Hand-over after the customer visit

The customer builds storage boxes and rack servers and needs a plug-in network card with two 10 Gb/s SFP+ ports, for low-profile PCI Express slots. They want 20,000 a year. Technicians fit the card with the host switched off, using the single chassis screw. Optical modules and copper cables are changed by hand, live, without tools.

What it must fit:
- PCIe CEM low profile, x8: 98 edge contacts at 1.0 mm, board 1.57 ± 0.13 mm thick and 68.9 mm high. Parts may stand 14.47 mm over the front and 2.67 mm behind the back.
- The standard low-profile bracket: 79.2 x 18.42 mm, 0.86 mm thick.
- SFP modules to INF-8074: port opening 14 x 8.95 mm, bracket window 15.25 x 10.4 mm. The module's contact card is 1.0 mm thick and starts 2.25 mm above its underside. Its latch post is 0.65 mm high.

Targets:
- At most 160 mm from the bracket's outer face to the far end, because cables run behind it.
- At most 120 g, since hosts are shipped with cards fitted.
- At most 2.1 A at 12 V, all from the slot.
- Continuous full traffic in air of 55 °C. The host blows about 1.5 m/s along the card, from the far end towards the bracket. Modules take 1 W each.
- A latched module holds against a pull of 90 N. Once released, it is pushed outwards with 11.5 to 22 N.
- Link and traffic lights for each port, readable at the bracket.
- The port openings must be shielded to the chassis on all four sides.

The hosts stand in clean equipment rooms, so there is no requirement for sealing against dust or water.

The designer's answer:

**Fitting two ports and a hot chip under 14.47 mm**

The height over the board decides the layout. Two ports stacked would need 2 x 8.95 = 17.9 mm for the openings alone, so they go side by side. At a pitch of 16.25 mm the bracket would keep a rib of only 1.0 mm between its windows. I take 20 mm, which leaves 4.75 mm.

The rest follows along the card: cages at the bracket, then the controller under its heat sink. The light pipes end 49.3 mm from the board's bracket end, the sink runs from 50.5 to 128.5 mm, and the board ends at 141.9 mm. The air meets the sink first, then the cages, and leaves through the bracket.

**Cooling 7 W without a fan**

I buy a dual-port controller in a 25 x 25 mm ball-grid package. It gives off 7 W and I want its die below 105 °C. The sink's underside lies 2.82 mm over the board, so 11.65 mm is left above it. A 10 mm fan on the sink would leave 1.65 mm for base and fins together. The host's air has to do the work.

The sink is 78 x 50.1 x 10 mm with a 2 mm base and 13 fins at 4.1 mm. After the pin seats are cut, the fin sides give about 15,000 mm². At an assumed 15 W/m²K that is 0.225 W/K, or 31 K for 7 W. The pad is 0.42 mm thick when squeezed. At 6 W/mK over the 7.6 x 8.1 mm die it adds 7 x 0.00042 / (6 x 0.0000616) = 8 K. The die then sits near 94 °C. A 50 mm sink would have about 9,300 mm² and rise 50 K, which puts the die at 113 °C.

Copper would spread heat better, but the sink's 15.6 cm³ would weigh 140 g, more than the whole card may. In 6063 it weighs 42 g. One constant section suits extrusion. It is then sawn, milled and drilled for four pin seats, and anodised black.

Fixed screws would make the force on the die depend on the height tolerances. I use four bought nylon push pins, and coil a spring for each: 0.5 mm stainless wire, 4.3 mm outside, five active coils. The rate is 70,000 x 0.5⁴ / (8 x 3.8³ x 5) = 2.0 N/mm. Squeezed from 10 to 6.8 mm, each gives 6.4 N, about 25 N in all. A stack error of 0.3 mm changes each by only 0.6 N.

**Holding a module and letting it go**

Each cage is a U-shaped shell with a separate floor, both of 0.25 mm phosphor bronze in spring temper. Split like this, both are open sections that a progressive die can fold. At 40,000 cages a year, dies are justified. The mouths stand 2.8 mm out of the bracket, where square edges could cut the hands that change the modules. So the dies also coin the front edges of shell and floor, latch included, to a radius of 0.1 mm.

The floor carries the latch, a tongue bent up 4 degrees with a triangular hole. At the hole's straight edge it rests 8.26 mm under the roof, only 0.04 mm inside the standard's 8.3, so the bend has to be gauged. A pull of 90 N passes two strips beside the hole. With the hole's corners taken as sharp, they see 90 / ((5 - 3.5) x 0.25) = 240 MPa.

To release, the tongue must drop below the floor's level by more than the post's 0.65 mm. With a straight window sill the bracket would stop it after 0.59 mm at the hole, and a module resting on the floor would stay caught. So the sill has a dip that allows 0.94 mm. The board is notched beneath the tongue, since the tongue swings below the board's face.

The side walls run on past the connector as two springs that push on the module's end. I estimate 12 N together when latched and 18 N when the module is right home.

The connector is bought. A module rests on the floor, 0.5 mm over the board, so its contact card lies 2.75 to 3.75 mm up. I draw the connector's slot at 2.6 to 3.9 mm, which gives 0.15 mm above and below. If the tongue lifts the module by its whole 0.4 mm of play, the card stands 0.25 mm too high, and the slot's 0.5 mm lead-in brings it down.

Soldering the cages would mean heating large metal shells beside parts already placed on both sides. I press them in cold instead. Fifteen needle-eye legs per cage, 1.12 mm wide, enter plated holes of 1.05 mm, and their eyes let them close.

**Closing the gap round the ports**

Between cage and bracket window there is 0.4 mm above, 0.375 mm at each side and 0.55 mm below. Fingers lanced from the cage's own sheet would be (0.25 / 0.05)³ = 125 times stiffer than foil ones of the same shape, far too stiff for such gaps. A separate collar of 0.05 mm phosphor bronze with 13 arched fingers does it. It is welded round the mouth, and the whole cage is nickel-plated afterwards. Flush with the mouth, the foil's edge would meet the hand first, so the foil begins 0.25 mm behind it. The crests of the fingers sit inside the bracket windows.

**Lights over the roof**

LEDs at the board's edge beside the ports would take the part of the bracket that I want for vents. They stand behind the cages instead, and a clear polycarbonate pipe carries two lights over each roof. It is injection-moulded and snaps onto two sprung tabs of the cage. Its noses end 0.1 mm inside the bracket's outer face.

**Board and bracket**

The board is FR4 with eight layers, so the 10 Gb/s pairs run beside ground planes. Each port gets its own load switch, so a module plugged in live cannot drag down the other port.

The bracket is DC01 steel from a progressive die, nickel-plated. Two lugs reach behind the board with tapped collars for M3 x 4 screws, and 15 vents of 3 mm let the air out beside the ports.

**Order of assembly**

Reflow the back, then the front with controller and connectors. Snap each floor onto its shell, slide on the collar, weld and plate, then press the cages in over the connectors. Snap on the light pipes. Stick the pad to the sink, lower it on the chip and press the pins, with their springs on them, crosswise. Slide the bracket over the cage mouths and noses, and drive the two screws.

**Check against the brief**

- *Slot fit:* the board is 68.9 mm high and 1.57 mm thick, its edge is cut for 98 contacts, and the bracket measures 79.2 x 18.42 x 0.86 mm, all to the standard. The front is met, with the light pipes highest at 13.25 mm. Behind the back the screw tips reach 2.43 mm at nominal sizes. A screw at the long limit of its standard, 4.24 mm, would use up the whole 2.67 mm, and on the thinnest board, 1.44 mm, it would pass it by 0.13 mm. I therefore order the screws at most 4.0 mm long. They then reach 4.0 - 1.44 = 2.56 mm at worst, so the back is met too. The standard's shortest, 3.76 mm, still reaches 2.06 mm behind the thickest board, past the 1.86 mm of thread.
- *Port sizes:* met as drawn, with openings of 14 x 8.95 mm and windows of 15.25 x 10.4 mm, apart from the dip for the latch.
- *Length:* met, 143.3 mm of the 160 mm allowed from the bracket's outer face.
- *Mass:* about 100 g by addition (sink 42, board 26, bracket 10, cages 10, the rest about 11), without the board's copper and small parts; to be weighed.
- *Current:* 7 W, two modules and about 1.5 W for conversion and lights make 10.5 W, or 0.9 A against a limit of 2.1 A. Met on paper.
- *Traffic at 55 °C:* to be tested. The die has about 11 K in hand on an assumed air-side figure, before the drop along the thin base is counted. I must work that drop out before release, and thicken the base if it takes the margin. The modules are the weaker point: I estimate 24 K over the inlet in their bare cages, so 55 °C air needs modules rated for 85 °C. Those rated for 70 °C need about 45 °C or less. Which kind the customer uses is still to be asked.
- *90 N pull:* to be tested on first articles. The legs in the cage walls are estimated at about 250 MPa, besides the 240 MPa at the catch.
- *Push-out force:* to be tested. The latched 12 N is barely over the minimum, and right home the springs work near the strip's limit, at about 620 MPa. Strip only 2% thin would give 12 x 0.98³ = 11.3 N, a miss, so the spring arms need a new shape first.
- *Live swapping by hand, one chassis screw:* the single screw is met by the layout. Live swapping is to be tested, with a latch that should free under about 3 N.
- *Lights:* two per port reach the bracket; brightness to be tested.
- *Shielding:* fingers touch all four sides; emissions to be tested. One rear leg stands only 0.33 mm from the connector's lands, so the split between chassis and signal ground is no 2 kV barrier.
- *10 Gb/s on both ports and the x8 link:* to be tested, once the board is routed to the chip maker's ball map; it now has a stand-in.

I accept some smaller weaknesses. The screw collars have walls of only 0.43 mm, all that the bracket sheet gives. The roof tabs work close to their strain limit when the light pipe goes on, so it should be fitted once. Behind their mouths, the cages keep square cut edges. Outside the bracket, the foil's front edge still stands 0.05 mm proud of the cage. That one I can't accept, as it may cut a hand: the edge has to be rounded or covered. A few small parts stand close to the board's edge and leave little room for a conveyor.

design.py (build123d, millimetres) builds the pieces and their assembly, and ends with product, the parts list, where each made piece names the folder of its shop programs. Its other words: bodies: what moves as one, the first standing still; joins: how the copies of a body hold; flexible: thin and springy; stops: copies that meet at the end of a range; order: each copy with the way it comes from, and how far; show: about six seconds of the product at work; stands: false if it is held, hung or bolted down; mounted: what a wall, door or bench holds; part_of: the larger machine; limbs: a latch, tab or flap that bends as part of its piece; yearly: how many are made in a year; spec: the ratings, loads, sizes and flows of such a product; tools: tool points with their payload.

FILE: design.py
"""Dual-port 10 GbE SFP+ network card, low profile, PCIe x8."""
from math import cos, radians, sin, tan

from build123d import *

# Card frame: x from the board's bracket end, y from the finger edge, z from the component face.

# Board: PCIe CEM low-profile card with an x8 edge
BOARD_L, BOARD_H, BOARD_T, BOARD_R = 141.9, 68.9, 1.57, 2
KEY_X, KEY_W, KEY_H = 57.65, 1.9, 8.4
EDGE_X0, EDGE_X1 = KEY_X - 12.15, KEY_X + 39.15
BEVEL, BEVEL_ANGLE = 1.1, 20
FOOT_Y, SHOULDER_Y = 4.5, 12.75
FOOT_X, HOOK_X0, HOOK_X1 = 15.4, 33.9, 41.9
RECESS_X, RECESS_W = 3, 40.6
ROOM_X, ROOM_W = 6.5, 10  # notches in which the latch tongues swing
SCREWS = [(7.8, 9.35), (7.8, 63.25)]
HOLE_D = 3.2

# Ports: SFP cage to INF-8074; x from its mouth, y from its middle
MOUTH_X, PORTS_Y, PORT_PITCH = -4.2, 36.6, 20
PORTS = [(MOUTH_X, PORTS_Y + side * PORT_PITCH / 2) for side in (-1, 1)]
CAGE_L, CAGE_W, CAGE_H = 48.8, 14, 8.95
CAGE_T, SLIT, LAP_GAP = 0.25, 0.3, 0.05
CAGE_R, CROSS_R = 0.5, 0.75  # inside radii of folds along and across the cage
MOUTH_R = 0.1  # rounds the sheet's edges at the mouth, where hands change the modules
FLOOR_TOP, FLOOR_L, WALL_L = 0.5, 33.4, 42.5
WALL_Y, REAR_X = (CAGE_W + CAGE_T) / 2, CAGE_L - CAGE_T / 2  # middle planes of the sheet
FLOOR_Z, ROOF_Z, LAP_Y = FLOOR_TOP - CAGE_T / 2, FLOOR_TOP + CAGE_H + CAGE_T / 2, WALL_Y + CAGE_T + LAP_GAP
ROOF_TOP, ROOF_W = ROOF_Z + CAGE_T / 2, CAGE_W - 2 * CAGE_R
SEAM_Z, FLAP_X, FLAP_Z = 0.8, 7.3, 3.7  # the walls' edges seat in the floor's bends
LAND_L, LAND_W = FLAP_X - SLIT, 14.4  # at the mouth the walls stand on the flat floor
CLASP_Z, CLASP_ANGLE = (1.7, 2.9), 20  # lanced over each front leg
EAR_H, PAIR_ROOM = 1.6, (3.2, 1)  # notches in the rear flap bridge the 10 Gb/s pairs
VENT_D = 2.1
VENTS = [(15.5 + 9 * i, y) for i in range(3) for y in (-4.2, 4.2)] + [(20 + 9 * i, 0) for i in range(2)]
LEG_W, LEG_L, LEG_HOLE = 1.12, 2.4, 1.05  # needle-eye legs, pressed into plated holes without solder
EYE, EYE_Z, STANDOFF_W = (1.4, 0.35), -0.95, 1.6
LEG_WINDOW_W, LEG_WINDOW_Y = STANDOFF_W + 0.1, 6.5  # the windows place the floor within 0.05 and take the latch's pull
FRONT_LEGS = [(11.6, 1), (16.6, -1), (21.6, 1), (26.6, -1), (31.6, 1)]  # x, side
WALL_LEGS = FRONT_LEGS + [(36.6, -1), (41.6, 1)] + [(x, side) for x in (34.4, 39.1) for side in (-1, 1)]
EAR_LEG, REAR_LEGS, SPARE_HOLES = (46.6, -1), (-4.8, 0, 4.8), [(44.1, -1), (44.1, 1)]
LEG_HOLES = [(x, side * WALL_Y) for x, side in (*WALL_LEGS, EAR_LEG, *SPARE_HOLES)] + [(REAR_X, y) for y in REAR_LEGS]
TABS = [(14.8, 1), (38.8, -1)]  # x of each upright roof tab, and the side on which it was cut out
TAB_W, TAB_H, TAB_R, TAB_CUT = 2.7, 3, 0.8, (2.4, 2.9)
NECK_W, HEAD_H = 1.7, 0.9  # the neck is a spring, and the head's shoulders catch the light pipe

# Latch tongue and kick-out springs
LATCH_W, LATCH_TAPER, LATCH_ROOT, LATCH_SLIT = (5, 8), (3, 6), 12, 12.5  # widths at tip and root
LIP_L, LIP_DROP = 1.4, 0.9
CATCH_X, CATCH_L, CATCH_W = 2.2, 3.8, 3.5  # takes the module's post of 2.65 x 2.6 x 0.65 with 0.3 all round
LATCH_RISE, LATCH_SWING = 4, 9.5  # degrees; the catch rests 8.3 under the roof (INF-8074) and stops 0.95 under the floor
KICK_X, KICK_KNEE, KICK_TIP = 47.9, 5, (46.65, 3.6)  # both push 12 N on a latched module and 18 N on one right home
KICK_Z, KICK_TAPER = (EAR_H + SLIT, 5.6, FLOOR_TOP + CAGE_H - CAGE_R), (6.2, 5.4)  # foot, step over the connector, top

# EMI collar: a foil band round the mouth, with arched fingers whose tips slide on the closed walls
FOIL_T, FOIL_R, FINGER_R = 0.05, 0.1, 0.2
BAND_X = (0.25, 0.7)  # the foil begins behind the rounded mouth
FINGER_ROOT, FINGER_SPLIT, FINGER_CREST, FINGER_TIP = 0.75, 1.8, 3.5, 6.5
FINGER_PITCH, FINGER_SLIT, FLOOR_FINGER_Y = 2.8, 0.25, 5.6
FINGER_FREE = 6  # degrees beyond the seat at root and crest: 0.29 of preload, against a stack of 0.23 at the bracket

# SFP connector, 20 contacts
SOCKET_X, SOCKET = 38.4, (9.2, 11.2, 5.4)
CARD_SLOT, CARD_Z = (6, 9.4, 1.3), FLOOR_TOP + 2.75  # centred on the card of a module that rests on the cage's floor (INF-8074)
PEG_X, PEG_D, PEG_HOLE = 42.5, 1.5, 1.55
PEGS = [(PEG_X, -4.8), (PEG_X, 4.8)]

# Light pipe, in the cage's frame
PIPE_W, PIPE_Z, PIPE_DRAFT = 2.1, 12.2, 0.6
PIPE_LOW, PIPE_TOP = PIPE_Z - PIPE_W / 2, PIPE_Z + PIPE_W / 2
NOSE_D, NOSE_X, NOSE_Y = 1.7, 2.9, 3  # the noses end just inside the bracket's seating face
ARM_X0, ARM_X1, LED_Y = 9, 44, 5
PIPE_FOOT_X, PIPE_FOOT_Z, PIPE_WEB = (50.3, 53.5), 1.3, 2
LED_X = sum(PIPE_FOOT_X) / 2
ELBOW_R, ELBOW_LEAN = (3, 7), (0.55, 0.2)  # inside and outside; the lean is the mould's draft
REST = (2, 4)  # stands on the board and keeps the feet off the LEDs
BOSS, BOSS_BACK = (3, 5), 1.9  # the boss begins this far before its tab
BARB, BARB_RAMP, TAB_PLAY = 0.3, 1, 0.1  # two ramps bend the tab aside, and it springs back over them
LEDGE_Z = ROOF_Z + TAB_H - HEAD_H - TAB_PLAY / 2
EJECTOR_X, EJECTOR_D = (12.4, 19, 36.4, 43), 1.5

# Bracket: PCIe CEM low profile; x from its outer face
BRACKET_X = KEY_X - 59.05
BRACKET_L, BRACKET_W, BRACKET_T, BRACKET_R = 79.2, 18.42, 0.86, 0.7
TOP_Y, BACK_Z = 68.1, -BOARD_T - BRACKET_T
TIP_Y, FRONT_Z = TOP_Y - BRACKET_L, BACK_Z + BRACKET_W
TONGUE_W, TONGUE_L, TONGUE_BEND, TONGUE_ANGLE = 10.2, 7.75, 6.5, 5
TOP_L, TOP_Z, TIP_R = 12, (0.4, 18.5), 1.5
NOTCH_AT, NOTCH_W = (-6.8, 15.9), 4.4
DIMPLE_AT, DIMPLE_D, DIMPLE_H = (-8.8, 4), 1.4, 0.7
FLANGE_Y, FLANGE_W, RELIEF_W, RELIEF_D = (6.2, 63), 3.3, 1.5, 2.3
LUG_W, LUG_R, COLLAR_H, THREAD = 7.4, 3, 1, 3  # the highest collar that the sheet gives: 3.7 turns, for 0.4 Nm
LUG_BEND_R = 0.45  # clears the board's edge
WINDOW = (15.25, 10.4)  # SFP bezel opening
WINDOW_R, WINDOW_Z, LIGHT_D = 0.45, 4.9, 2.2
AIR_D, AIR_PITCH, AIR_Y = 3, 4.4, 20.7  # vents beside the ports, from their middle
STOP_W, STOP_RAMP = 6.6, 0.4  # dip in the window's sill that stops the latch tongue
STOP_Z = FLOOR_TOP - CAGE_T - (MOUTH_X + LATCH_ROOT - BRACKET_X) * tan(radians(LATCH_SWING - LATCH_RISE))

# Controller and cooler
CHIP_AT, CHIP_W, CHIP_H, DIE = (89.5, 41.7), 25, 2.4, (7.6, 8.1)
PAD_W, PAD_R, PAD_T, PAD_SQUEEZE = 20, 1, 0.5, 0.08
SINK_L, SINK_H, SINK_BASE = 78, 10, 2
FINS, FIN_PITCH, FIN_TIP, FIN_ROOT = 13, 4.1, 0.9, 1.2
SINK_Z = CHIP_H + PAD_T - PAD_SQUEEZE
PIN_PITCH = 41.7
SEAT_D = 9.2  # leaves a wall on the third fin
PIN_HEAD_D, PIN_HEAD_H, PIN_D = 6.4, 1.5, 3
BARB_D, BARB_L, BARB_FLATS, PIN_SLOT = 3.8, 2.4, 2, (1.4, 5)  # closed, the flatted barb passes a hole of 3.2
SPRING_D, SPRING_WIRE, SPRING_L, SPRING_FREE = 4.3, 0.5, 6.8, 10  # captive behind the barb
SPRING_Z = SINK_Z + SINK_BASE
PIN_GRIP = BOARD_T + SPRING_Z + SPRING_L
PINS = [(CHIP_AT[0] + i * PIN_PITCH / 2, CHIP_AT[1] + j * PIN_PITCH / 2) for j in (-1, 1) for i in (-1, 1)]

LOW = (Align.CENTER, Align.CENTER, Align.MIN)
HIGH = (Align.CENTER, Align.CENTER, Align.MAX)


def outline(corners):
    """A face from corners (x, y) and rounded corners (x, y, radius)."""
    with BuildSketch() as face:
        Polygon([c[:2] for c in corners], align=None)
        for x, y, r in (c for c in corners if len(c) == 3):
            fillet(face.vertices().sort_by_distance((x, y, 0))[0], r)
    return face.sketch


def bent(plane, line, start, end, r=CROSS_R, t=CAGE_T):
    """Sheet bent along a middle line in a plane, from start to end along the plane's normal."""
    with BuildPart() as sheet:
        with BuildSketch(plane.offset(start)):
            with BuildLine():
                FilletPolyline(line, radius=r + t / 2)
            trace(line_width=t)
        extrude(amount=end - start, dir=plane.z_dir)
    return sheet.part


def block(x, y, z, mode=Mode.ADD):
    """A box between two values on each axis."""
    with Locations([tuple(sum(span) / 2 for span in (x, y, z))]):
        Box(*(abs(b - a) for a, b in (x, y, z)), mode=mode)


def about(middle, width):
    return middle - width / 2, middle + width / 2


def at_ports(points):
    return [(x0 + x, y0 + y) for x0, y0 in PORTS for x, y in points]


def board_outline():
    key0, key1 = about(KEY_X, KEY_W)
    recess0, recess1 = about(PORTS_Y, RECESS_W)
    rooms = [(x, y + side * ROOM_W / 2, 1) for _, y in PORTS[::-1] for x, side in ((RECESS_X, 1), (ROOM_X, 1), (ROOM_X, -1), (RECESS_X, -1))]
    return outline([
        (0, FOOT_Y, BOARD_R), (FOOT_X, FOOT_Y, BOARD_R), (FOOT_X, SHOULDER_Y, BOARD_R), (HOOK_X0, SHOULDER_Y, BOARD_R),
        (HOOK_X0, FOOT_Y, BOARD_R), (HOOK_X1, FOOT_Y, BOARD_R), (HOOK_X1, SHOULDER_Y, 1.75), (EDGE_X0, SHOULDER_Y, 1.75),
        (EDGE_X0, 0, 0.7), (key0, 0, 0.7), (key0, KEY_H, 0.9), (key1, KEY_H, 0.9), (key1, 0, 0.7), (EDGE_X1, 0, 0.7),
        (EDGE_X1, SHOULDER_Y, 1), (BOARD_L, SHOULDER_Y, BOARD_R), (BOARD_L, BOARD_H, BOARD_R), (0, BOARD_H, BOARD_R),
        (0, recess1, 1), (RECESS_X, recess1, 1), *rooms, (RECESS_X, recess0, 1), (0, recess0, 1)])


def make_board():
    with BuildPart() as board:
        with BuildSketch():
            add(board_outline())
            for places, d in ((SCREWS + PINS, HOLE_D), (at_ports(LEG_HOLES), LEG_HOLE), (at_ports(PEGS), PEG_HOLE)):
                with Locations(places):
                    Circle(d / 2, mode=Mode.SUBTRACT)
        extrude(amount=BOARD_T)
        drop = BEVEL * tan(radians(BEVEL_ANGLE))
        with BuildSketch(Plane.YZ.offset(EDGE_X0)):  # bevel of the finger edge
            Polygon((0, 0), (BEVEL, 0), (0, drop), align=None)
            Polygon((0, BOARD_T), (0, BOARD_T - drop), (BEVEL, BOARD_T), align=None)
        extrude(amount=EDGE_X1 - EDGE_X0, mode=Mode.SUBTRACT)
    return board.part


# Middle lines of the cage's folds
SHELL = [(-WALL_Y, 0), (-WALL_Y, ROOF_Z), (WALL_Y, ROOF_Z), (WALL_Y, 0)]
REAR = [(0, ROOF_Z), (REAR_X, ROOF_Z), (REAR_X, 0)]
EARS = [(WALL_L + SLIT, -WALL_Y), (REAR_X, -WALL_Y), (REAR_X, WALL_Y), (WALL_L + SLIT, WALL_Y)]
KICK = [(WALL_L, WALL_Y), (KICK_X, WALL_Y), (KICK_X, KICK_KNEE), KICK_TIP]
CLASP_L = CLASP_Z[1] - CLASP_Z[0]
CLASP = [(WALL_Y, SEAM_Z), (WALL_Y, CLASP_Z[0]),
         (WALL_Y + CLASP_L * sin(radians(CLASP_ANGLE)), CLASP_Z[0] + CLASP_L * cos(radians(CLASP_ANGLE)))]
TRAY = [(-LAP_Y, FLAP_Z), (-LAP_Y, FLOOR_Z), (LAP_Y, FLOOR_Z), (LAP_Y, FLAP_Z)]
LIP_Z = FLOOR_Z + (LATCH_ROOT - LIP_L) * tan(radians(LATCH_RISE))
LIP = [(LATCH_SLIT, FLOOR_Z), (LATCH_ROOT, FLOOR_Z), (LIP_L, LIP_Z), (0, LIP_Z - LIP_DROP)]
HOOP_Y, HOOP_Z = WALL_Y + (CAGE_T + FOIL_T) / 2, (FLOOR_TOP - CAGE_T - FOIL_T / 2, ROOF_TOP + FOIL_T / 2)
HOOP_END = FLOOR_FINGER_Y - (FINGER_PITCH - FINGER_SLIT) / 2
HOOP = [(side * y, z) for side in (-1, 1) for y, z in [(HOOP_END, HOOP_Z[0]), (HOOP_Y, HOOP_Z[0]), (HOOP_Y, HOOP_Z[1])][::-side]]
# Outlines in the sheet
LEG = [(side * u, z) for side in (-1, 1) for u, z in [(0.4, 0), (LEG_W / 2, -0.6), (LEG_W / 2, -1.2), (0.2, -LEG_L)][::-side]]
CATCH = [(CATCH_X, -CATCH_W / 2, 0.15), (CATCH_X + CATCH_L, 0, 0.15), (CATCH_X, CATCH_W / 2, 0.15)]
TONGUE = [(x, side * w / 2) for side in (-1, 1) for x, w in [(-1, LATCH_W[0]), *zip(LATCH_TAPER, LATCH_W), (LATCH_SLIT, LATCH_W[1])][::-side]]
# The fingers arch across the gaps between cage and bracket window
ROOF_GAP = WINDOW_Z + WINDOW[1] / 2 - ROOF_TOP
FLOOR_GAP = WINDOW[1] - ROOF_GAP - CAGE_H - 2 * CAGE_T
SIDE_GAP = (WINDOW[0] - CAGE_W) / 2 - CAGE_T
ROOF_ROW, SIDE_ROW, FLOOR_ROW = (ROOF_GAP, 5), (SIDE_GAP, 3), (FLOOR_GAP, 1)  # gap, fingers


def tab_window(x, side):
    root, end, half = x - side * TAB_CUT[0], x + side * TAB_CUT[1], TAB_W / 2 + SLIT
    return outline([(root, -half), (end, -half, TAB_R + SLIT), (end, half, TAB_R + SLIT), (root, half)])


def make_cage():
    with BuildPart() as cage:
        add(bent(Plane.YZ, SHELL, 0, WALL_L, CAGE_R))
        fillet([e for e in cage.edges().group_by(Axis.X)[0] if e.length > 2 * CAGE_T], MOUTH_R)
        for span, z in (((0, LAND_L), FLOOR_TOP), ((LAND_L, FLOOR_L + SLIT), SEAM_Z)):  # seats of the floor
            block(span, about(0, 2 * LAP_Y), (0, z), Mode.SUBTRACT)
        for x, side in FRONT_LEGS:  # standoffs and clasps
            block(about(x, STANDOFF_W), about(side * WALL_Y, CAGE_T), (0, SEAM_Z))
            block(about(x, STANDOFF_W), about(side * WALL_Y, CAGE_T), (SEAM_Z, CLASP_Z[1]), Mode.SUBTRACT)
            add(bent(Plane.YZ, [(side * y, z) for y, z in CLASP], *about(x, STANDOFF_W), CAGE_R))
        for side in (-1, 1):  # each wall runs on as a kick-out spring, whose arm reaches over the connector
            add(bent(Plane.XY, [(x, side * y) for x, y in KICK], KICK_Z[0], KICK_Z[2]))
        with BuildSketch(Plane.YZ.offset(WALL_L)):
            Polygon([(side * y, z) for side in (1, -1) for y, z in [*zip(KICK_TAPER, KICK_Z)][::side]], align=None)
        extrude(amount=CAGE_L - WALL_L, mode=Mode.SUBTRACT)
        # rear flap, notched between its legs, with two ears that close the walls under the springs
        add(bent(Plane.XZ, REAR, *about(0, ROOF_W)))
        add(bent(Plane.XY, EARS, 0, EAR_H, CAGE_R))
        for y in REAR_LEGS[::2]:
            block(about(REAR_X, CAGE_T), about(y / 2, PAIR_ROOM[0]), (0, PAIR_ROOM[1]), Mode.SUBTRACT)
        with BuildSketch(*[Plane.XZ.shift_origin((x, 0, 0)).offset(-side * WALL_Y) for x, side in (*WALL_LEGS, EAR_LEG)],
                         *[Plane.YZ.shift_origin((0, y, 0)).offset(REAR_X) for y in REAR_LEGS]):  # press-fit legs
            Polygon(LEG, align=None)
            with Locations((0, EYE_Z)):
                SlotOverall(*EYE, rotation=90, mode=Mode.SUBTRACT)
        extrude(amount=CAGE_T / 2, both=True)
        with BuildSketch(Plane.XY.offset(ROOF_Z)):  # vents, and two sprung tabs turned up for the light pipe
            with Locations(VENTS):
                Circle(VENT_D / 2)
            add([tab_window(*tab) for tab in TABS])
        extrude(amount=CAGE_T, both=True, mode=Mode.SUBTRACT)
        for x, side in TABS:
            add(bent(Plane.XZ, [(x - side * TAB_CUT[0], ROOF_Z), (x, ROOF_Z), (x, ROOF_Z + TAB_H)], *about(0, NECK_W)))
            block(about(x, CAGE_T), about(0, TAB_W), (ROOF_Z + TAB_H - HEAD_H, ROOF_Z + TAB_H))
        fillet(cage.edges().filter_by(Axis.X).group_by(Axis.Z)[-1], TAB_R)
    return cage.part


def make_latch_tongue():
    """Part of the floor: bent up into the port, with a lead-in lip and a triangular catch."""
    with BuildPart() as tongue:
        add(bent(Plane.XZ, LIP, *about(0, LATCH_W[1])))
        with BuildSketch():
            Polygon(TONGUE, align=None)
            add(outline(CATCH), mode=Mode.SUBTRACT)
        extrude(amount=FLAP_Z, both=True, mode=Mode.INTERSECT)
        fillet(tongue.edges().filter_by(Axis.Y).sort_by(Axis.X)[:2], MOUTH_R)
    return tongue.part


def make_cage_floor():
    with BuildPart() as floor:
        add(bent(Plane.YZ, TRAY, FLAP_X, FLOOR_L, CAGE_R))
        for length, width in ((LAND_L, LAND_W), (FLAP_X, ROOF_W)):  # flat at the mouth, with bend reliefs
            block((0, length), about(0, width), about(FLOOR_Z, CAGE_T))
        fillet(floor.edges().filter_by(Axis.Y).group_by(Axis.X)[0], MOUTH_R)
        for x, side in FRONT_LEGS:  # a window for each leg and its clasp
            block(about(x, LEG_WINDOW_W), (side * LEG_WINDOW_Y, side * CAGE_W), (0, CLASP_Z[1]), Mode.SUBTRACT)
        block((0, LATCH_SLIT), about(0, LATCH_W[1] + 2 * SLIT), about(FLOOR_Z, CAGE_T), Mode.SUBTRACT)
        add(make_latch_tongue())
    return floor.part


def arch(gap):
    return [(BAND_X[0], 0), (FINGER_ROOT, 0), (FINGER_CREST, gap - FOIL_T), (FINGER_TIP, 0)]


def row_spans(count):
    """Across a row of fingers: its span, and those of its slits."""
    return about(0, count * FINGER_PITCH - FINGER_SLIT), [about((i - count / 2) * FINGER_PITCH, FINGER_SLIT) for i in range(1, count)]


def finger_row(gap, count):
    span, slits = row_spans(count)
    with BuildPart() as row:
        add(bent(Plane.XZ, arch(gap), *span, FINGER_R, FOIL_T))
        for slit in slits:
            block((FINGER_SPLIT, FINGER_TIP + 1), slit, (-1, 1), Mode.SUBTRACT)
    return row.part


def make_emi_collar():
    with BuildPart() as collar:
        add(bent(Plane.YZ, HOOP, *BAND_X, FOIL_R, FOIL_T))
        add(Pos(0, 0, HOOP_Z[1]) * finger_row(*ROOF_ROW))
        for side in (-1, 1):  # side and floor rows
            add(Location((0, side * HOOP_Y, sum(HOOP_Z) / 2), (-side * 90, 0, 0)) * finger_row(*SIDE_ROW))
            add(Location((0, side * FLOOR_FINGER_Y, HOOP_Z[0]), (180, 0, 0)) * finger_row(*FLOOR_ROW))
    return collar.part


def arm_y(x):
    return NOSE_Y + (LED_Y - NOSE_Y) * (x - ARM_X0) / (ARM_X1 - ARM_X0)


PIPE_SIDE = [(ARM_X0, PIPE_LOW), (PIPE_FOOT_X[0] - ELBOW_LEAN[0], PIPE_LOW, ELBOW_R[0]), (PIPE_FOOT_X[0], PIPE_FOOT_Z),
             (PIPE_FOOT_X[1], PIPE_FOOT_Z), (PIPE_FOOT_X[1] - ELBOW_LEAN[1], PIPE_TOP, ELBOW_R[1]), (ARM_X0, PIPE_TOP)]

def make_light_pipe():
    with BuildPart() as pipe:
        half = PIPE_W / 2 + (PIPE_Z - PIPE_FOOT_Z) * tan(radians(PIPE_DRAFT))
        path = [(ARM_X0 - 1, arm_y(ARM_X0 - 1)), (ARM_X1, LED_Y), (PIPE_FOOT_X[1] + 1, LED_Y)]
        with BuildSketch(Plane.XY.offset(PIPE_FOOT_Z)):  # two arms that spread toward the LEDs
            Polygon([(x, y - half) for x, y in path] + [(x, y + half) for x, y in path[::-1]], align=None)
            mirror(about=Plane.XZ)
        extrude(amount=PIPE_TOP, dir=(0, 0, 1), taper=PIPE_DRAFT)
        block((CAGE_L, PIPE_FOOT_X[1]), (-LED_Y, LED_Y), (PIPE_FOOT_Z, PIPE_FOOT_Z + PIPE_WEB))  # web between the feet
        with BuildSketch(Plane.XZ):  # along the roof, and down behind the cage
            add(outline(PIPE_SIDE))
        extrude(amount=CAGE_W, both=True, mode=Mode.INTERSECT)
        block(about(LED_X, REST[0]), about(0, REST[1]), (0, PIPE_FOOT_Z))
        with BuildSketch(Plane.YZ.offset(NOSE_X)):  # round noses that show in the bracket
            with Locations((-NOSE_Y, PIPE_Z), (NOSE_Y, PIPE_Z)):
                Circle(NOSE_D / 2)
        extrude(amount=ARM_X0 - NOSE_X)
        chamfer(pipe.edges().group_by(Axis.X)[0], 0.3)
        for x, side in TABS:  # cross bars, with a notched boss that stands on the roof
            back, face, end = (x + side * u for u in (-BOSS_BACK, -CAGE_T / 2, BOSS[0] - BOSS_BACK))
            block((back, end), about(0, 2 * arm_y(x)), (PIPE_LOW, PIPE_TOP))
            fillet([e for e in pipe.edges(Select.NEW) if abs(e.center().Z - PIPE_Z) < 0.1], 0.6)
            block((back, end), about(0, BOSS[1]), (ROOF_TOP, PIPE_LOW))
            block((face - side * CROSS_R, end), about(0, NECK_W + 2 * TAB_PLAY), (ROOF_TOP, PIPE_TOP), Mode.SUBTRACT)
            with BuildSketch(Plane.XZ):  # room for the head, with a barb under each shoulder
                Polygon((face, ROOF_TOP), (face, PIPE_LOW - BARB_RAMP), (face + side * BARB, PIPE_LOW), (face + side * BARB, LEDGE_Z),
                        (face, LEDGE_Z), (face, PIPE_TOP), (end, PIPE_TOP), (end, ROOF_TOP), align=None)
            extrude(amount=TAB_W / 2 + TAB_PLAY, both=True, mode=Mode.SUBTRACT)
        with Locations([(x, side * arm_y(x), PIPE_TOP) for x in EJECTOR_X for side in (-1, 1)]):
            Hole(EJECTOR_D / 2, 0.1)
    return pipe.part


# Middle lines of the bracket's folds
MID, LUG_X = BRACKET_T / 2, SCREWS[0][0] - BRACKET_X
SPINE = [(MID - TONGUE_BEND * tan(radians(TONGUE_ANGLE)), TIP_Y), (MID, TIP_Y + TONGUE_BEND), (MID, TOP_Y + MID), (-TOP_L, TOP_Y + MID)]
FLANGE = [(MID, FRONT_Z - RELIEF_D), (MID, FRONT_Z - MID), (FLANGE_W, FRONT_Z - MID)]
LUG = [(MID, BACK_Z + RELIEF_D), (MID, BACK_Z + MID), (LUG_X + LUG_W / 2, BACK_Z + MID)]
LUGS_Y = [about(y, LUG_W) for _, y in SCREWS]
LIGHTS = [(y + side * NOSE_Y, PIPE_Z) for _, y in PORTS for side in (-1, 1)]
AIR_HOLES = [(PORTS_Y + side * (AIR_Y + i * AIR_PITCH), BACK_Z + BRACKET_W / 2 + j * AIR_PITCH)
             for side, rows in ((-1, 3), (1, 2)) for i in range(rows) for j in (-1, 0, 1)]
FOLDS = [(FLANGE, FLANGE_Y, FRONT_Z, BRACKET_R), *[(LUG, ys, BACK_Z, LUG_BEND_R) for ys in LUGS_Y]]  # line, span, edge, radius


def window(y):
    """Corners of a port's window, as (y, z, radius)."""
    sill, head = about(WINDOW_Z, WINDOW[1])
    half = [(STOP_W / 2, STOP_Z), (STOP_W / 2 + STOP_RAMP, sill), (WINDOW[0] / 2, sill), (WINDOW[0] / 2, head)]
    return [(y + side * u, z, WINDOW_R) for side in (1, -1) for u, z in half[::side]]


def bracket_face():
    """The bracket seen along x, as (y, z): tongue, bend reliefs, port windows, light holes and vents."""
    tongue0, tongue1 = about(BACK_Z + BRACKET_W / 2, TONGUE_W)
    narrow, step, inset = TIP_Y + TONGUE_L, FLANGE_Y[1] + RELIEF_W, LUGS_Y[1][1]
    wide = narrow + tongue0 - BACK_Z
    with BuildSketch() as face:
        add(outline([(TIP_Y, tongue0, TIP_R), (narrow, tongue0, 0.5), (wide, BACK_Z, 0.5), (inset, BACK_Z), (inset, TOP_Z[0]),
                     (TOP_Y + BRACKET_T, TOP_Z[0]), (TOP_Y + BRACKET_T, TOP_Z[1]), (step + TOP_Z[1] - FRONT_Z, TOP_Z[1], 0.5),
                     (step, FRONT_Z), (wide, FRONT_Z, 0.5), (narrow, tongue1, 0.5), (TIP_Y, tongue1, TIP_R)]))
        for _, (y0, y1), edge, r in FOLDS:
            with Locations(((y0 + y1) / 2, edge)):
                Rectangle(y1 - y0, 2 * (BRACKET_T + r), mode=Mode.SUBTRACT)
                with GridLocations(y1 - y0 + RELIEF_W, 0, 2, 1):
                    SlotOverall(2 * RELIEF_D, RELIEF_W, rotation=90, mode=Mode.SUBTRACT)
        add([outline(window(y)) for _, y in PORTS], mode=Mode.SUBTRACT)
        for places, d in ((LIGHTS, LIGHT_D), (AIR_HOLES, AIR_D)):
            with Locations(places):
                Circle(d / 2, mode=Mode.SUBTRACT)
    return face.sketch


def make_bracket():
    with BuildPart() as bracket:
        add(bent(Plane.XY, SPINE, BACK_Z, TOP_Z[1], BRACKET_R, BRACKET_T))
        with BuildSketch(Plane.YZ):
            add(bracket_face())
        extrude(amount=TOP_L, both=True, mode=Mode.INTERSECT)
        # top tab: round corners, the chassis screw's notch, and an earthing dimple
        fillet(bracket.edges().filter_by(Axis.Y).group_by(Axis.X)[0], TIP_R)
        with BuildSketch(Plane.XZ.offset(-TOP_Y)):
            with Locations((NOTCH_AT[0], NOTCH_AT[1] + NOTCH_W)):
                SlotCenterToCenter(2 * NOTCH_W, NOTCH_W, rotation=90)
        extrude(amount=-BRACKET_T, mode=Mode.SUBTRACT)
        for y, mode in ((TOP_Y, Mode.ADD), (TOP_Y + BRACKET_T, Mode.SUBTRACT)):
            with Locations(Location((DIMPLE_AT[0], y, DIMPLE_AT[1]), (90, 0, 0))):
                Cone(DIMPLE_D / 2 + DIMPLE_H, DIMPLE_D / 2, DIMPLE_H, align=LOW, mode=mode)
        # stiffening flange, and two lugs with tapped collars behind the board
        for line, (y0, y1), _, r in FOLDS:
            add(bent(Plane.XZ, line, -y1, -y0, r, BRACKET_T))
        fillet(bracket.edges().filter_by(Axis.Z).group_by(Axis.X)[-1], LUG_R)
        with Locations([(LUG_X, y, BACK_Z) for _, y in SCREWS]):
            Cylinder((THREAD + BRACKET_T) / 2, COLLAR_H, align=HIGH)
            Hole(THREAD / 2)
    return bracket.part


def sink_section():
    """Base and tapered fins, with round tips and roots; the outer fins are flat outside."""
    corners = []
    for i in range(FINS):
        y = ((FINS - 1) / 2 - i) * FIN_PITCH
        corners += [(y + FIN_ROOT / 2, SINK_BASE, 0.4), (y + FIN_TIP / 2, SINK_H, 0.3),
                    (y - FIN_TIP / 2, SINK_H, 0.3), (y - FIN_ROOT / 2, SINK_BASE, 0.4)]
    half = corners[1][0]
    return outline([(half, 0, 0.4), *corners[1:-1], (-half, 0, 0.4)])


def make_heat_sink():
    with BuildPart() as sink:
        with BuildSketch(Plane.YZ):
            add(sink_section())
        extrude(amount=SINK_L / 2, both=True)
        with Locations((0, 0, SINK_H)), GridLocations(PIN_PITCH, PIN_PITCH, 2, 2):
            CounterBoreHole(HOLE_D / 2, SEAT_D / 2, SINK_H - SINK_BASE)
    return sink.part


def make_thermal_pad():
    with BuildPart() as pad:
        with BuildSketch():
            RectangleRounded(PAD_W, PAD_W, PAD_R)
        extrude(amount=PAD_T)
    return pad.part


def make_pin_spring():
    with BuildPart() as spring:
        Cylinder(SPRING_D / 2, SPRING_L, align=LOW)
        Hole(SPRING_D / 2 - SPRING_WIRE)
    return spring.part


def make_push_pin():
    with BuildPart() as pin:
        Cylinder(PIN_HEAD_D / 2, PIN_HEAD_H, align=LOW)
        fillet(pin.edges().sort_by(Axis.Z)[-1], 0.4)
        Cylinder(PIN_D / 2, PIN_GRIP, align=HIGH)
        with Locations((0, 0, -PIN_GRIP)):  # split barb
            Cone(1, BARB_D / 2, BARB_L, align=HIGH)
            Box(PIN_SLOT[0], BARB_D, 2 * PIN_SLOT[1], mode=Mode.SUBTRACT)
            with GridLocations(0, BARB_FLATS + BARB_D, 1, 2):
                Box(BARB_D, BARB_D, BARB_L, align=HIGH, mode=Mode.SUBTRACT)
    return pin.part


def make_controller():
    with BuildPart() as chip:
        Box(CHIP_W - 1.4, CHIP_W - 1.4, 0.5, align=LOW)  # ball grid
        block(about(0, CHIP_W), about(0, CHIP_W), (0.5, 1.7))
        with BuildSketch(Plane.XY.offset(1.7)):  # stiffener round the bare die
            RectangleRounded(CHIP_W - 1.4, CHIP_W - 1.4, 1.5)
            RectangleRounded(12, 12, 2, mode=Mode.SUBTRACT)
            with GridLocations(0, 21.2, 1, 2):
                Circle(0.6, mode=Mode.SUBTRACT)
            Rectangle(*DIE)
        extrude(amount=CHIP_H - 1.7)
    return chip.part


def make_sfp_connector():
    with BuildPart() as socket:
        block((SOCKET_X, SOCKET_X + SOCKET[0]), about(0, SOCKET[1]), (0, SOCKET[2]))
        block((SOCKET_X, SOCKET_X + CARD_SLOT[0]), about(0, CARD_SLOT[1]), about(CARD_Z, CARD_SLOT[2]), Mode.SUBTRACT)
        chamfer(socket.faces().sort_by(Axis.X)[0].inner_wires()[0].edges(), 0.5)
        with Locations(PEGS):
            Cylinder(PEG_D / 2, 1.2, align=HIGH)
    return socket.part


def make_screw():
    with BuildPart() as screw:  # ISO 7045 M3 x 4
        Cylinder(2.8, 2.4, align=LOW)
        fillet(screw.edges().sort_by(Axis.Z)[-1], 1.4)
        Cylinder(THREAD / 2, 4, align=HIGH)
        with BuildSketch(Plane.XY.offset(2.4)):
            Rectangle(3.2, 0.8)
            Rectangle(0.8, 3.2)
        extrude(amount=-1.4, taper=8, mode=Mode.SUBTRACT)
    return screw.part


CARD = Location((0, 0, -TIP_Y), (90, 0, 0))  # upright, component side to the front

if __name__ == "__main__":
    cage, floor, socket, pipe = make_cage(), make_cage_floor(), make_sfp_connector(), make_light_pipe()
    collar, spring, pin, screw = make_emi_collar(), make_pin_spring(), make_push_pin(), make_screw()
    assembly = Compound(children=[
        CARD * Pos(0, 0, -BOARD_T) * make_board(),  # Board-1
        CARD * Pos(*CHIP_AT) * make_controller(),  # Controller-1
        *[CARD * Pos(*at) * socket for at in PORTS],  # SFP connector
        *[CARD * Pos(*at) * cage for at in PORTS],  # Cage
        *[CARD * Pos(*at) * floor for at in PORTS],  # Cage floor
        *[CARD * Pos(*at) * collar for at in PORTS],  # EMI collar
        *[CARD * Pos(*at) * pipe for at in PORTS],  # Light pipe
        CARD * Pos(*CHIP_AT, SINK_Z - PAD_T) * make_thermal_pad(),  # Thermal pad-1
        CARD * Pos(*CHIP_AT, SINK_Z) * make_heat_sink(),  # Heat sink-1
        *[CARD * Pos(*at, SPRING_Z) * spring for at in PINS],  # Pin spring
        *[CARD * Pos(*at, SPRING_Z + SPRING_L) * pin for at in PINS],  # Push pin
        CARD * Pos(BRACKET_X, 0) * make_bracket(),  # Bracket-1
        *[CARD * Pos(*at) * screw for at in SCREWS],  # Screw
    ])


def copies(name, count):
    return [f"{name}-{i + 1}" for i in range(count)]


FRONT, BACK = [0, -1, 0], [0, 1, 0]
product = {
    "name": "Dual-port 10 GbE SFP+ PCIe card",
    "yearly": 20000,
    "pieces": {
        "Board": {"folder": "board", "material": "FR4", "finish": "#06265e plastic"},
        "Bracket": {"folder": "bracket", "material": "steel DC01", "finish": "nickel",
                    "threads": [{"male": False, "d": THREAD, "pitch": 0.5, "from": [LUG_X, y, -BOARD_T], "to": [LUG_X, y, BACK_Z - COLLAR_H]} for _, y in SCREWS]},
        "Cage": {"folder": "cage", "material": "phosphor bronze", "finish": "nickel"},
        "Cage floor": {"folder": "cage_floor", "material": "phosphor bronze", "finish": "nickel"},
        "EMI collar": {"folder": "emi_collar", "material": "phosphor bronze", "finish": "nickel"},
        "Light pipe": {"folder": "light_pipe", "material": "PC", "finish": "clear"},
        "Heat sink": {"folder": "heat_sink", "material": "aluminium 6063-T6", "finish": "black anodised"},
        "Thermal pad": {"folder": "thermal_pad", "material": "silicone", "finish": "grey rubber"},  # ceramic-filled, 6 W/mK
        "Pin spring": {"folder": "pin_spring", "material": "stainless steel 304", "finish": "stainless steel"},
        "Push pin": {"bought": "heat sink push pin 3 x 13, nylon 66", "material": "PA6", "finish": "white plastic", "grams": 0.2, "flexible": True},
        "Controller": {"bought": "dual 10 GbE controller chip, BGA 576, 25 x 25, 7 W", "finish": "grey plastic", "grams": 5},
        "SFP connector": {"bought": "SFP+ connector, 20 contacts, surface mount", "finish": "black plastic", "grams": 0.8},
        "Screw": {"bought": "ISO7045 M3x4", "finish": "nickel"}},  # with a thread-locking patch, at most 4.0 long
    "bodies": {"card": []},
    "joins": [["Controller-1", "Board-1", "solder"], ["Thermal pad-1", "Heat sink-1", "glue"],  # the pad sticks by its own tack
              *[[copy, "Board-1", "solder"] for copy in copies("SFP connector", 2)],
              *[[copy, "Board-1", "press"] for copy in copies("Cage", 2)],
              *[[f"{name}-{i}", f"Cage-{i}", "snap"] for name in ("Cage floor", "Light pipe") for i in (1, 2)],
              *[[f"{a}-{i}", f"{b}-{i}", "weld"] for i in (1, 2)  # laser spots on the clasped flaps and along the collar's band
                for a, b in (("Cage floor", "Cage"), ("EMI collar", "Cage"), ("EMI collar", "Cage floor"))],
              *[[copy, "Board-1", "snap"] for copy in copies("Push pin", 4)]],
    "limbs": [{"name": f"latch {i}", "of": f"Cage floor-{i}", "box": [[-1, -(LATCH_W[1] + SLIT) / 2, -1], [LATCH_ROOT, (LATCH_W[1] + SLIT) / 2, 2]],
               "at": (CARD * Pos(x + LATCH_ROOT, y, FLOOR_Z)).position, "axis": [0, 0, -1], "range": [0, LATCH_SWING]} for i, (x, y) in enumerate(PORTS, 1)],
    "stops": [{"joint": f"latch {i}", "at": LATCH_SWING, "between": [f"latch {i}", "Bracket-1"]} for i in (1, 2)],
    "order": [{"put": ["Board-1"]},
              {"put": ["Controller-1", *copies("SFP connector", 2)], "from": FRONT, "travel": 10},
              *[{"group": f"cage {i}", "steps": [{"put": [f"Cage-{i}"]}, {"put": [f"Cage floor-{i}"], "from": BACK, "travel": 10},
                                                 {"put": [f"EMI collar-{i}"], "from": [-1, 0, 0], "travel": 10}]} for i in (1, 2)],
              *[{"put": [f"@cage {i}"], "from": FRONT, "travel": 15} for i in (1, 2)],
              {"put": copies("Light pipe", 2), "from": FRONT, "travel": 15},
              {"group": "cooler", "steps": [{"put": ["Heat sink-1"]}, {"put": ["Thermal pad-1"], "from": BACK, "travel": 10}]},
              {"put": ["@cooler"], "from": FRONT, "travel": 20},
              *[{"group": f"pin {i}", "steps": [{"put": [f"Push pin-{i}"]}, {"put": [f"Pin spring-{i}"], "from": BACK, "travel": 20}]} for i in range(1, 5)],
              *[{"put": [f"@pin {i}"], "from": FRONT, "travel": 20} for i in (1, 4, 2, 3)],
              {"put": ["Bracket-1"], "from": [-1, 0, 0], "travel": 20},
              {"put": copies("Screw", 2), "from": FRONT, "travel": 20}],
    "show": [{"move": {"latch 1": LATCH_SWING, "latch 2": LATCH_SWING}, "seconds": 1.5},
             {"move": {"latch 1": 0, "latch 2": 0}, "seconds": 1}, {"light": True, "seconds": 3.5}],
    "stands": False, "mounted": ["Bracket-1"], "part_of": "server",  # the slot and the chassis wall hold it too
    "spec": {"mates": [["Board-1", "PCIe card"], ["Bracket-1", "PCIe bracket"], ["Cage-1", "SFP cage"]],
             "swap": {"pull": [0, 0, 1], "grip": "Bracket-1", "tools": True},
             "air": {"in": [1, 0, 0], "watts": 10.5, "rise": 15, "inlet": 55, "m_s": 1.5},
             "loads": [{"on": "Cage floor-1", "newtons": 90, "way": [-1, 0, 0], "at": (CARD * Pos(*PORTS[0]) * Pos(CATCH_X, 0, LIP_Z)).position}],  # pull on a module
             "volts": 12, "watts": 10.5, "grams": 100}}
